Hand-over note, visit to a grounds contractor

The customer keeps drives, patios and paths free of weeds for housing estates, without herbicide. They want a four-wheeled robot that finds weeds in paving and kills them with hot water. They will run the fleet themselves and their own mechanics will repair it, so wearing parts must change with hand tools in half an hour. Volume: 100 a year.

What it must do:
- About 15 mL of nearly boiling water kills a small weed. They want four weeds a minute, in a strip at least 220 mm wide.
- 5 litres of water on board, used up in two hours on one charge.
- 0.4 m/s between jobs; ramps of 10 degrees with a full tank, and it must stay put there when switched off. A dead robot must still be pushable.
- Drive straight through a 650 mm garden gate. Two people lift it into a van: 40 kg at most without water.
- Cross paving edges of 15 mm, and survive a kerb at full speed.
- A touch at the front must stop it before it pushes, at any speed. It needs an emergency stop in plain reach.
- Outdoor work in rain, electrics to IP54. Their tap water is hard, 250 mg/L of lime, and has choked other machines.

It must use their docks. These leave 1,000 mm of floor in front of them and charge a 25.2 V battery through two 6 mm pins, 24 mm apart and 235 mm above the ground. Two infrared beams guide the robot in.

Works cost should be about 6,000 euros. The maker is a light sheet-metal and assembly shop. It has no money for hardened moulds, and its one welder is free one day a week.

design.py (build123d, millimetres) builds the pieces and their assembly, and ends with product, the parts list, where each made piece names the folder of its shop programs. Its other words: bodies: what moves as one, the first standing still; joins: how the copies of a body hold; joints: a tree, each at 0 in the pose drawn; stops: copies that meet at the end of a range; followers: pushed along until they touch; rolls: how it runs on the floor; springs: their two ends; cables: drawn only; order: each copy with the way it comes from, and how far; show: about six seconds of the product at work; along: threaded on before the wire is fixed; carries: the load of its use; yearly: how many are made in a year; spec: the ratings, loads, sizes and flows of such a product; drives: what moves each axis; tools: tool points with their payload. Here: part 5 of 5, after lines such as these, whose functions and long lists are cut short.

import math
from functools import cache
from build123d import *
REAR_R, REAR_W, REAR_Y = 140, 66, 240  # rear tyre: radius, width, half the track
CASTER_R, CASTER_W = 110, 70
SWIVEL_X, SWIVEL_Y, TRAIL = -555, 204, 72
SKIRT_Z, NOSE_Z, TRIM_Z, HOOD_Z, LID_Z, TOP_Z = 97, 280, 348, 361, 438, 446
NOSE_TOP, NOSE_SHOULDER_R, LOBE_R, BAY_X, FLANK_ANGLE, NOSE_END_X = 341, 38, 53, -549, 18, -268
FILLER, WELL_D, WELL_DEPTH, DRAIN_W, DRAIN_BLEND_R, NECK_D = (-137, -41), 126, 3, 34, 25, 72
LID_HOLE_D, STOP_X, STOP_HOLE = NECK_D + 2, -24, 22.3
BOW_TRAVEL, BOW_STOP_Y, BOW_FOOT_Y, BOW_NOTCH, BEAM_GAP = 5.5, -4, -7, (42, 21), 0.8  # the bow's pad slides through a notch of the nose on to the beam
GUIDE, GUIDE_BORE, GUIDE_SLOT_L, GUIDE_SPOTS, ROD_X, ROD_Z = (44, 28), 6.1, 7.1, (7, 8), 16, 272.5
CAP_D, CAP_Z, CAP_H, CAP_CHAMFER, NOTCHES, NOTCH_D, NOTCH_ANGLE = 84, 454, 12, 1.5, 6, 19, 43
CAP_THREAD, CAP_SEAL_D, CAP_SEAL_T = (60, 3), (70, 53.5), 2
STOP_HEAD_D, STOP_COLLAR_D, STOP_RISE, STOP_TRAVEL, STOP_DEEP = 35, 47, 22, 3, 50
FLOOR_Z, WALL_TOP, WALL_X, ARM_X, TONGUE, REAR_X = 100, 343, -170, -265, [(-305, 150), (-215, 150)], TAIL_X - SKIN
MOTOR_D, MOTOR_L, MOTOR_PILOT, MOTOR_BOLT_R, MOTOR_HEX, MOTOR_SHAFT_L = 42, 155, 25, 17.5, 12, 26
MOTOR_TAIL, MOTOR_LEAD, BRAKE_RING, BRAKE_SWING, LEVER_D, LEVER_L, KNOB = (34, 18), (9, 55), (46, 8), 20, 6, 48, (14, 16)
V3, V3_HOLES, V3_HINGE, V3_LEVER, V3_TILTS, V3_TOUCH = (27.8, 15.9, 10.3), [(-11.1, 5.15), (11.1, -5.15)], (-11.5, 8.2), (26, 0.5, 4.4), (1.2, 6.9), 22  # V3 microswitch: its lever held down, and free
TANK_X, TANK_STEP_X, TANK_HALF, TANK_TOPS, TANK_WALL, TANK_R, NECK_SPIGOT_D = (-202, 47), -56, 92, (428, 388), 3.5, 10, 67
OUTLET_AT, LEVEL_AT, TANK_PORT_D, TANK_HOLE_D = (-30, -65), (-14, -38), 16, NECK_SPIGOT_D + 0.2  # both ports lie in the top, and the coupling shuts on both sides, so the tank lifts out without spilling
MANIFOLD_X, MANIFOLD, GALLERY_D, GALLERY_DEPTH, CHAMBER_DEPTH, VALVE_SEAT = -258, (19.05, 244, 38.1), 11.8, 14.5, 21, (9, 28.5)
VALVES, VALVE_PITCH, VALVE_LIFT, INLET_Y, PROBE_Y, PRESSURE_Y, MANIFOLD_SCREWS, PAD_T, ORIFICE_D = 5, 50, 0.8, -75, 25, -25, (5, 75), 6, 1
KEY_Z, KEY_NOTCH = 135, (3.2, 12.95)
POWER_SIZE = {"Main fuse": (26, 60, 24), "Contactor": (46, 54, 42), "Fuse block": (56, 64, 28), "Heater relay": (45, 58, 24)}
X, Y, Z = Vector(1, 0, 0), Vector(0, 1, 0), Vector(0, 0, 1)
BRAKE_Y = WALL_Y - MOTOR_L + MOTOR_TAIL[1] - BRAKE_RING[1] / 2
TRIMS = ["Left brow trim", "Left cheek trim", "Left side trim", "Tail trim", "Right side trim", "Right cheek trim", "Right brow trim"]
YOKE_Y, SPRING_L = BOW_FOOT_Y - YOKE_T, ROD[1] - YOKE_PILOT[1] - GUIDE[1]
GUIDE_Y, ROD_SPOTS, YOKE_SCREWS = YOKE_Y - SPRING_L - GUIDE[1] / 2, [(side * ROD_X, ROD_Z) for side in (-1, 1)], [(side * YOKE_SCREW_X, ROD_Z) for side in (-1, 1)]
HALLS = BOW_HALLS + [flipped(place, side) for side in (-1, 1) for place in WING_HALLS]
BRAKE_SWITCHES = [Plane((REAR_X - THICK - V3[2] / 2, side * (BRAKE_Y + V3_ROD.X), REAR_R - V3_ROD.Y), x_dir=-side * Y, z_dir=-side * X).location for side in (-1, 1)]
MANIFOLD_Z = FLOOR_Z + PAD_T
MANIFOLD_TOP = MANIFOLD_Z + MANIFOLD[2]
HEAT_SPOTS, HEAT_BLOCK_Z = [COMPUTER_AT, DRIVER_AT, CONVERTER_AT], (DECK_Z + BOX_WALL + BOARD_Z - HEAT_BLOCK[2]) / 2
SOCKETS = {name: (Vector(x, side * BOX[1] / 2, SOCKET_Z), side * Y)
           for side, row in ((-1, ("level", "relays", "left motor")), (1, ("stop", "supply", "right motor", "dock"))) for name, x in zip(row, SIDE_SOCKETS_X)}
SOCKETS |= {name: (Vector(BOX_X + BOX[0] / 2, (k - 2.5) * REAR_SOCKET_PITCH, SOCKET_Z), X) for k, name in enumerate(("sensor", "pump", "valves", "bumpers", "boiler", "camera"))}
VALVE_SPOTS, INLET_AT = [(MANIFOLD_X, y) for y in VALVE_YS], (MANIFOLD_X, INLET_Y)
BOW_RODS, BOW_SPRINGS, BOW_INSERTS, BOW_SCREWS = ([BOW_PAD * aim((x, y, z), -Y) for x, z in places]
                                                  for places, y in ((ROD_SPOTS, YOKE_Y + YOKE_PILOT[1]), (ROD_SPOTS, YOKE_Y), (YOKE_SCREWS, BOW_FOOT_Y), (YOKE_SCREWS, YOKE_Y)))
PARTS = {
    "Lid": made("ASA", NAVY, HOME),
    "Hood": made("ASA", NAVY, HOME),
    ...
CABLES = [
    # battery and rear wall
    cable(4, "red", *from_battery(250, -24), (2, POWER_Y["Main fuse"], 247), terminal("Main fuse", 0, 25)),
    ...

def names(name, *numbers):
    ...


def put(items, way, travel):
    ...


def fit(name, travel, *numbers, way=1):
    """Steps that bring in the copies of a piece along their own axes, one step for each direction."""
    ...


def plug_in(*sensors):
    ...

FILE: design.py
def threaded(name):
    """A hose that is fed along its way, end first."""
    return {"put": names(name), "in_place": "threaded"}


def start(copy):
    return {"put": [copy if copy[0] == "@" or "-" in copy else copy + "-1"]}


def group(name, *steps):
    return {"group": name, "steps": [s for step in steps for s in (step if isinstance(step, list) else [step])]}


def bearing(kind, k, way, travel):
    return put([f"{kind} outer ring-{k}", f"{kind} inner ring-{k}"], way, travel)


def four(k):
    return range(4 * k - 3, 4 * k + 1)


def drive_steps(k, side):
    out = side * Y
    return [group(f"motor {k}", start(f"Motor flange-{k}"), put([f"Gearmotor-{k}", f"Motor shaft-{k}", f"Brake ring-{k}"], -out, 45), fit("Motor screw", 25, *four(k))),
            group(f"drive {k}", start(f"Axle housing-{k}"), put(f"Shaft seal-{k}", out, 15), put(f"Axle-{k}", out, 70), bearing("Axle", 2 * k, -out, 60), put(f"Axle sleeve-{k}", -out, 50), put(f"Axle spacer-{k}", -out, 50),
                  bearing("Axle", 2 * k - 1, -out, 30), put(f"Circlip-{k}", -out, 15), put(f"@motor {k}", -out, 30), fit("Flange screw", 20, 2 * k - 1, 2 * k)),
            put(f"@drive {k}", out, MOTOR_L + 20), *fit("Drive screw", 30, *four(k)), *fit("Brake lever", 45, k)]


def caster_steps(k, side):
    out = side * Y
    return [group(f"caster wheel {k}", {"put": [f"Caster hub-{k}", f"Caster tyre-{k}"]}, bearing("Wheel", 2 * k - 1, -out, 15), put(f"Hub spacer-{k}", out, 70), bearing("Wheel", 2 * k, out, 15)),
            group(f"swivel {k}", start(f"Swivel housing-{k}"), bearing("Swivel", 2 * k - 1, -Z, 15)),
            group(f"caster {k}", start(f"Fork crown-{k}"), put([f"Fork leg-{2 * k - 1}", f"Fork leg-{2 * k}"], -Z, 15), put(f"Stem-{k}", Z, 20), fit("Fork spacer", 10, 2 * k - 1, 2 * k),
                  put(f"@swivel {k}", Z, 70), put(f"Stem spacer-{k}", Z, 70), bearing("Swivel", 2 * k, Z, 30), put(f"Stem circlip-{k}", Z, 15), put(f"Swivel cap-{k}", Z, 15),
                  put(f"@caster wheel {k}", -Z, 150), fit("Caster screw", 105, k), fit("Caster nut", 20, k)),
            put(f"@caster {k}", -Z, 70), *fit("Swivel screw", 20, *four(k))]


SIDES, STRAPS = [(1, -1, "Left"), (2, 1, "Right")], ["Front strap", "Rear strap"]
BOX_SOCKETS, STRIP_SOCKET = range(1, len(SOCKETS) + 1), len(SOCKETS) + 1
ORDER = group(
    "robot",
    start("Tray"), fit("Drive nut", 8), fit("Panel nut", 8), fit("Pump nut", 8), fit("Battery nut", 8), fit("Shroud nut", 8), fit("Tie stud", 20, way=-1),
    put("Pump", Z, 120), fit("Pump screw", 15), fit("Suction fitting", 15), fit("Pump fitting", 15),
    group("vessel", start("Expansion vessel"), fit("Vessel fitting", 15)), put("@vessel", Z, 120), fit("Vessel screw", 15),
    group("front wall", start("Front wall"), fit("Front wall nut", 8), fit("Large socket", 12), fit("Large gland nut", 10, 1, 2), fit("Socket", 12, STRIP_SOCKET), fit("Gland nut", 10, STRIP_SOCKET)), put("@front wall", Z, 250),
    group("homing", start("Homing receiver"), plug_in("homing")),
    group("dock", start("Dock head"), fit("Dock insert", 10), fit("Contact", 10), fit("Contact screw", 90), fit("Contact lug", 90), fit("Terminal screw", 90), put("@homing", X, 50), fit("Homing screw", 90)),
    group("rear wall", start("Rear wall"), fit("Rear wall nut", 8), fit("Rear panel nut", 8), fit("Power stud", 15, way=-1), fit("Switch stud", 25, way=-1), fit("Dock gland", 12), fit("Large gland nut", 10, 3),
          [put([f"Brake switch-{k}", f"Switch lever-{k}"], -X, 20) for k, *_ in SIDES], fit("Switch nut", 10),
          put(["Key head", "Key lock"], X, 20), put("Key nut", -X, 15), put("Key contacts", -X, 10), put(list(POWER_SIZE), -X, 30), fit("Power nut", 50),
          put("Rear panel", X, 50), fit("Rear screw", 12), put("@dock", X, 30), fit("Dock screw", 20)),
    put("@rear wall", X, 70), fit("Wall screw", 15), fit("Cable saddle", 10),
    *[drive_steps(k, side) for k, side, _ in SIDES],
    put("Battery", Z, 260), fit("Battery screw", 20), fit("Battery plug", 10),
    group("cover", start("Boiler cover"), fit("Relief valve", 12), fit("Element", 105), fit("Thermostat", 30), fit("Probe", 20, 2), fit("Boiler level sensor", 15), fit("Boiler fitting", 12), fit("Dip fitting", 12)),
    group("boiler", start("Boiler cup"), put("Drain boss", -Z, 10), fit("Drain plug", 15, 3), put("Boiler ring", -Z, 120), put("Boiler gasket", Z, 10), put("@cover", Z, 100), fit("Cover screw", 20), put("Jacket", -Z, 115),
          fit("Boiler leg", 20, way=-1), fit("Leg screw", 30)),
    put("@boiler", Z, 130), fit("Foot screw", 15),
    group("shroud", start("Shroud"), fit("Flap nut", 4), fit("Long flap", 10), fit("End flap", 10), fit("Long clamp", 10), fit("End clamp", 10), fit("Flap screw", 12)),
    group("manifold", start("Manifold"), put("Strip heater", -X, 10), fit("Strip screw", 12), put("Lagging", -Z, 50), fit("Drain plug", 20, 1, 2), fit("Nozzle", 12), fit("Strainer", 12), fit("Manifold fitting", 20), fit("Probe", 20, 1),
          fit("Pressure sensor", 12), [put([f"Valve-{k}", f"Plunger-{k}", f"Valve seal-{k}", f"Head seal-{k}"], Z, 40) for k in range(1, VALVES + 1)], plug_in("manifold", "pressure"),
          fit("Manifold washer", 10, way=-1), put("Manifold plate", -Z, 15), put("@shroud", -Z, 15), fit("Manifold screw", 20)),
    put("@manifold", -Z, 100), fit("Shroud screw", 15),
    put("Link tube", Z, 30), put("Feed tube", Z, 130), put("Hot tube", Z, 30), threaded("Vent tube"), fit("Large plug", 12), fit("Plug", 12, STRIP_SOCKET), plug_in("probe", "level"),
    group("skirt", start("Skirt"), fit("Skirt nut", 15)), put("@skirt", -X, 130),
    *[[group(f"rail {k}", start(f"Rail-{k}"), fit("Rail nut", 15, 2 * k - 1, 2 * k), fit("Rail sleeve", 30, *range(6 * k - 5, 6 * k + 1))), put(f"@rail {k}", Z, 70)] for k, *_ in SIDES], fit("Rail screw", 40),
    group("left tie", start("Rail tie"), fit("Clip nut", 8)),
    *[{"put": [tie], "path": [[0, -12 * side, 0], [0, 0, 40]]} for tie, side in (("@left tie", -1), ("Rail tie-2", 1))], fit("Tie screw", 45), fit("Tie nut", 15), put("Softener clip", Z, 15), fit("Clip screw", 60),
    group("bow", start("Bow bumper"), fit("Bow insert", 15), fit("Magnet", 8, 1, 2), put("Bow yoke", X, 10), fit("Yoke screw", 25), fit("Bow spring", 10), put("Bow guide", X, 10), fit("Bow rod", 65)),
    *[group(f"wing {k}", start(f"{hand} bumper"), fit("Magnet", 8, 2 * k + 1, 2 * k + 2)) for k, _, hand in SIDES],
    group("beam", start("Front beam"), fit("Bumper dowel", 15), fit("Nose post", 15), fit("Cable clip", 10, 1, 2), fit("Camera", 10), fit("Camera screw", 15),
          fit("Hall sensor", 10), fit("Hall screw", 15), fit("Sensor hub", 10), fit("Hub screw", 25), plug_in("camera", *[f"hall {k}" for k in range(len(HALLS))]),
          put("@bow", -Z, 50), put("@wing 1", -Z, 50), put("@wing 2", -Z, 50), fit("Bumper screw", 25)),
    group("deck", start("Deck"), fit("Deck nut", 8), fit("Edging", 10), fit("Range sensor", 15), fit("Sensor screw", 12), fit("Elbow plug", 10)),
    put("@deck", Z, 30), fit("Skirt screw", 45), put("@beam", -Z, 60), fit("Beam screw", 50), fit("Beam nut", 15),
    *[caster_steps(k, side) for k, side, _ in SIDES],
    put("Box", Z, 60), fit("Box foot screw", 15), group("plate", start("Board plate"), fit("Standoff", 15, way=-1)), put("@plate", Z, 90), fit("Plate screw", 20),
    *[[group(f"block {k}", start(f"Heat block-{k}"), fit("Gap pad", 5, 2 * k - 1, 2 * k)), put(f"@block {k}", Z, 90)] for k in range(1, len(HEAT_SPOTS) + 1)],
    put(["Control board", "Computer", "Motor driver"], Z, 80), fit("Board screw", 12), fit("Socket", 12, *BOX_SOCKETS), fit("Gland nut", 8, *BOX_SOCKETS),
    group("box lid", start("Box lid"), put("Antenna", -Z, 10)), put("@box lid", Z, 20), fit("Box screw", 15), fit("Plug", 12, *BOX_SOCKETS), fit("Cable clip", 10, 3, 4),
    group("bridge", start("Bridge"), fit("Bridge nut", 8)), put("@bridge", Z, 130), fit("Bridge screw", 45),
    group("tank", start("Tank"), fit("Filler neck", 10), fit("Tank outlet", 100), put(["Level switch", "Level seal"], Z, 100)), put("@tank", Z, 160), fit("Tank coupling", 15),
    put("Softener", Z, 60), threaded("Tank tube"), threaded("Suction tube"),
    *[[group(name.lower(), start(name), fit("Strap pad", 10, 2 * k - 1, 2 * k)), put(f"@{name.lower()}", Z, 160)] for k, name in enumerate(STRAPS, 1)], fit("Collar seal", 25), fit("Lid post", 15),
    *[[group(f"fender {k}", start(f"{hand} fender"), fit("Fender insert", 10, k)), put(f"@fender {k}", side * Y, 40)] for k, side, hand in SIDES], fit("Fender screw", 15),
    *[put(f"{hand} panel", side * Y, 120) for _, side, hand in SIDES], fit("Side screw", 15),
    put("Nose", Z, 160), fit("Nose screw", 15),
    *[put([f"Rim-{k}", f"Rim flange-{k}", f"Rear tyre-{k}"], side * Y, 90) for k, side, _ in SIDES], fit("Wheel screw", 25),
    group("window", start("Bezel"), put("Pane", -X, 10)),
    group("top", start("Hood"), put("@window", -Z, 15), *[put(name, -Z, 25) for name in TRIMS], put("Lid", Z, 10), fit("Hood screw", 20), fit("Hood nut", 10),
          put(["Stop collar", "Stop head"], Z, 25), put("Stop nut", -Z, 15), put("Stop contacts", -Z, 10)),
    put("@top", Z, 120), fit("Lid screw", 15),
    group("cap", start("Filler cap"), put("Cap seal", -Z, 25)), put("@cap", Z, 25),
)["steps"]


# ======== Joins, bodies and joints
def each(name, host, kind):
    """Joins every copy to its host; several hosts share the copies evenly."""
    ones, hosts = names(name), names(host) if isinstance(host, str) else host
    return [[copy, hosts[k * len(hosts) // len(ones)], kind] for k, copy in enumerate(ones)]


PRESSED = [("Drive nut", "Tray"), ("Panel nut", "Tray"), ("Pump nut", "Tray"), ("Battery nut", "Tray"), ("Front wall nut", "Front wall"), ("Rear wall nut", "Rear wall"), ("Deck nut", "Deck"),
           ("Shroud nut", "Tray"), ("Rear panel nut", "Rear wall"), ("Power stud", "Rear wall"), ("Bridge nut", "Bridge"), ("Standoff", "Board plate"), ("Tie stud", "Tray"), ("Flap nut", "Shroud"),
           ("Switch stud", "Rear wall"), ("Clip nut", ["Rail tie-1"]), ("Bumper dowel", "Front beam"), ("Fork spacer", "Fork leg"), ("Shaft seal", "Axle housing"), ("Swivel outer ring", "Swivel housing"), ("Swivel cap", "Swivel housing"), ("Wheel outer ring", "Caster hub"),
           ("Dock insert", "Dock head"), ("Bow insert", "Bow bumper"), ("Fender insert", ["Left fender-1", "Right fender-1"]),  # knurled, and melted in
           ("Level seal", "Tank"),  # swollen in its hole by the switch's own nut
           ("Lagging", "Manifold"), ("Jacket", "Boiler cup")]  # stretched on
TUBE_ENDS = {"Tank tube": ("Tank coupling-1", "Softener-1"), "Suction tube": ("Softener-1", "Suction fitting-1"), "Link tube": ("Pump fitting-1", "Vessel fitting-1"),
             "Feed tube": ("Vessel fitting-2", "Dip fitting-1"), "Hot tube": ("Boiler fitting-1", "Manifold fitting-1"), "Vent tube": ("Relief valve-1",)}
JOINS = [join for name, host in PRESSED for join in each(name, host, "press")]
JOINS += [[f"{name}-1", end, "press"] for name, ends in TUBE_ENDS.items() for end in ends]  # held by the fittings' toothed collets
JOINS += each("Rail nut", "Rail", "crimp") + each("Skirt nut", "Skirt", "crimp")
JOINS += [[f"Axle inner ring-{2 * k}", f"Axle-{k}", "press"] for k, *_ in SIDES]
JOINS += each("Key contacts", "Key head", "press") + each("Battery plug", "Battery", "press") + each("Tank coupling", "Tank outlet", "press")  # each is locked by its own latch
JOINS += each("Stem", "Fork crown", "weld") + each("Fork leg", "Fork crown", "weld") + each("Drain boss", "Boiler cup", "weld")  # TIG
JOINS += each("Filler neck", "Tank", "weld") + each("Tank outlet", "Tank", "weld")  # spin welds
JOINS += [join for name in (*TRIMS, "Bezel") for join in each(name, "Hood", "glue")] + each("Pane", "Bezel", "glue")
JOINS += each("Magnet", ["Bow bumper-1", "Left bumper-1", "Right bumper-1"], "glue")
JOINS += each("Softener", "Softener clip", "clamp")  # the open ring is sprung on to it
JOINS += each("Antenna", "Box lid", "glue") + each("Cable clip", ["Front beam-1", "Box-1"], "glue") + each("Cable saddle", "Tray", "glue")  # self-adhesive
JOINS += each("Strap pad", [f"{name}-1" for name in STRAPS], "glue") + each("Gap pad", "Heat block", "glue")  # self-adhesive


def share(k, *pieces):
    """The copies of these pieces on the left (1) or on the right (2)."""
    return [copy for name in pieces for n in [len(names(name)) // 2] for copy in names(name)[(k - 1) * n:k * n]]


BODIES, JOINTS, DRIVEN, STOPS, FOLLOWERS = {"frame": ["Tray-1"]}, [], [], [], []
for k, side, hand in SIDES:
    wheel, brake, swivel, caster = (f"{hand.lower()} {what}" for what in ("wheel", "brake", "swivel", "caster"))
    BODIES[wheel] = share(k, "Axle", "Motor shaft", "Axle inner ring", "Axle sleeve", "Circlip", "Rim", "Rim flange", "Rear tyre", "Wheel screw")
    BODIES[brake] = share(k, "Brake ring", "Brake lever")
    BODIES[swivel] = share(k, "Fork crown", "Fork leg", "Stem", "Stem spacer", "Stem circlip", "Swivel inner ring", "Wheel inner ring", "Hub spacer", "Fork spacer", "Caster screw", "Caster nut")
    BODIES[caster] = share(k, "Caster hub", "Caster tyre", "Wheel outer ring")
    JOINTS += [{"name": wheel, "type": "hinge", "on": "frame", "moves": wheel, "at": [0, side * REAR_Y, REAR_R], "axis": [0, -1, 0]},
               {"name": brake, "type": "hinge", "on": "frame", "moves": brake, "at": [0, side * BRAKE_Y, REAR_R], "axis": [0, -1, 0], "range": [0, BRAKE_SWING], "holds_by": [f"Brake ring-{k}", f"Gearmotor-{k}"]},
               {"name": swivel, "type": "hinge", "on": "frame", "moves": swivel, "at": [SWIVEL_X, side * SWIVEL_Y, NOSE_Z], "axis": [0, 0, 1]},
               {"name": caster, "type": "hinge", "on": swivel, "moves": caster, "at": [SWIVEL_X + TRAIL, side * SWIVEL_Y, CASTER_R], "axis": [0, -1, 0]}]
    switch, hinge = f"{hand.lower()} switch", Plane(BRAKE_SWITCHES[k - 1] * Pos(V3_HINGE))
    BODIES[switch] = [f"Switch lever-{k}"]
    JOINTS.append({"name": switch, "type": "hinge", "on": "frame", "moves": switch, "at": list(hinge.origin), "axis": list(hinge.z_dir), "range": [0, V3_TILTS[1] - V3_TILTS[0]]})
    FOLLOWERS.append({"joint": switch, "between": [f"Switch lever-{k}", f"Brake lever-{k}"], "toward": 1})
    DRIVEN.append({"joint": wheel, "by": [f"Gearmotor-{k}", f"Motor shaft-{k}"], "rated": 9.4, "peak": 14, "speed": 192, "brake": True})  # the controller caps the speed at 180, which is 0.44 m/s
for k, spot in enumerate(VALVE_SPOTS, 1):
    valve = f"valve {k}"
    BODIES[valve] = [f"Plunger-{k}"]
    JOINTS.append({"name": valve, "type": "slide", "on": "frame", "moves": valve, "at": [*spot, MANIFOLD_TOP], "axis": [0, 0, 1], "range": [0, VALVE_LIFT]})
    STOPS += [{"joint": valve, "at": at, "between": [f"Plunger-{k}", f"Valve-{k}"]} for at in (0, VALVE_LIFT)]
    DRIVEN.append({"joint": valve, "by": [f"Valve-{k}", f"Plunger-{k}"], "rated": 8, "peak": 12, "speed": 100})
BODIES["bow"] = ["Bow bumper-1", "Bow yoke-1", *names("Bow insert"), *names("Yoke screw"), *names("Bow rod"), *names("Magnet", 1, 2)]
JOINTS.append({"name": "bow", "type": "slide", "on": "frame", "moves": "bow", "at": [BAY_X - GUIDE_Y, 0, ROD_Z], "axis": [1, 0, 0], "range": [0, BOW_TRAVEL]})
STOPS += [{"joint": "bow", "at": 0, "between": ["Bow rod-1", "Bow guide-1"]}, {"joint": "bow", "at": BOW_TRAVEL, "between": ["Bow bumper-1", "Front beam-1"]}]
BODIES |= {"stop button": ["Stop head-1"], "key": ["Key lock-1"], "cap": ["Filler cap-1", "Cap seal-1"]}
JOINTS += [{"name": "stop", "type": "slide", "on": "frame", "moves": "stop button", "at": [STOP_X, 0, TOP_Z], "axis": [0, 0, -1], "range": [0, STOP_TRAVEL], "holds_by": ["Stop head-1", "Stop collar-1"]},
           {"name": "key", "type": "hinge", "on": "frame", "moves": "key", "at": [REAR_X, 0, KEY_Z], "axis": [1, 0, 0], "range": [-90, 0], "holds_by": ["Key lock-1", "Key head-1"]},  # the main switch
           {"name": "cap", "type": "screw", "on": "frame", "moves": "cap", "at": [*FILLER, CAP_Z], "axis": [0, 0, 1], "pitch": CAP_THREAD[1], "range": [0, 2160], "comes_out": True}]


def dose(*valves):
    """The pump feeds one nozzle at a time: 15 mL in 1.5 s at 1.7 bar."""
    return [{"move": {f"valve {k}": lift}, "seconds": 0.15} for k in valves for lift in (VALVE_LIFT, 0)]


product = {
    "name": "Hot-water",
    "yearly": 100,
    "pieces": {name: {**({} if "bought" in words else {"folder": name.lower().replace(" ", "_")}), **words} for name, (words, _) in PARTS.items()},
    "bodies": BODIES,
    "joins": JOINS,
    "joints": JOINTS,
    "stops": STOPS,
    "followers": FOLLOWERS,
    "springs": [{"copy": copy, "from": ["bow", list(place.position)], "to": ["frame", list((place * Pos(0, 0, SPRING_L)).position)]} for copy, place in zip(names("Bow spring"), BOW_SPRINGS)],
    "drives": DRIVEN,
    "rolls": {"along": [-1, 0, 0], "wheels": [[f"{hand.lower()} {what}", f"{tyre}-{k}"] for what, tyre in (("wheel", "Rear tyre"), ("caster", "Caster tyre")) for k, _, hand in SIDES]},
    "tools": [{"on": "Tank-1", "at": [(TANK_X[0] + TANK_X[1]) / 2, 0, TRIM_Z], "payload_kg": 5}],
    "carries": [{"on": ["Tank-1"], "newtons": 50}],
    "cables": CABLES,
    "order": ORDER,
    "show": [{"move": {"roll": 220}, "seconds": 1.5}, *dose(2, 3), {"move": {"roll": 440}, "seconds": 1.5}, *dose(1, 2, 3, 4, 5),
             {"move": {"left swivel": 70, "right swivel": 110}, "seconds": 1}, {"move": {"left swivel": 0, "right swivel": 0, "roll": 620}, "seconds": 1.2}],
    "spec": {
        "size": [759, 564, 467], "grams": 30000,  # the mass, dry, is an estimate
        # 750 W is the peak, with the element's pulses averaged. One tank in 2 hours takes 385 W in the mean: 555 Wh for the water, 45 to warm up and 170 for losses, electronics and driving, of the battery's 882.
        "volts": 25.2, "watts": 750, "run_hours": 2, "hot": {"Element-1": 120, "Boiler fitting-1": 110, "Strip heater-1": 110},
        "ip": 54,  # of the electrics, which are sealed each for itself; the covers only shed the rain
        "flows": [{"of": "water", "bar": 2, "in": [*OUTLET_AT, TANK_TOPS[1] + 1], "out": [MANIFOLD_X, 0, MANIFOLD_Z - 4], "open": {"valve 3": VALVE_LIFT}, "shut": {"valve 3": 0}, "bore": ORIFICE_D}],
        "loads": [{"on": "Caster tyre-1", "newtons": 700, "way": [1, 0, 0], "at": [SWIVEL_X + TRAIL - CASTER_R, -SWIVEL_Y, CASTER_R]},  # a kerb at full speed
                  {"in": "Boiler cup-1", "bar": 3}, *[{"joint": f"{hand.lower()} wheel", "newton_metres": 14} for *_, hand in SIDES]],
    },
}
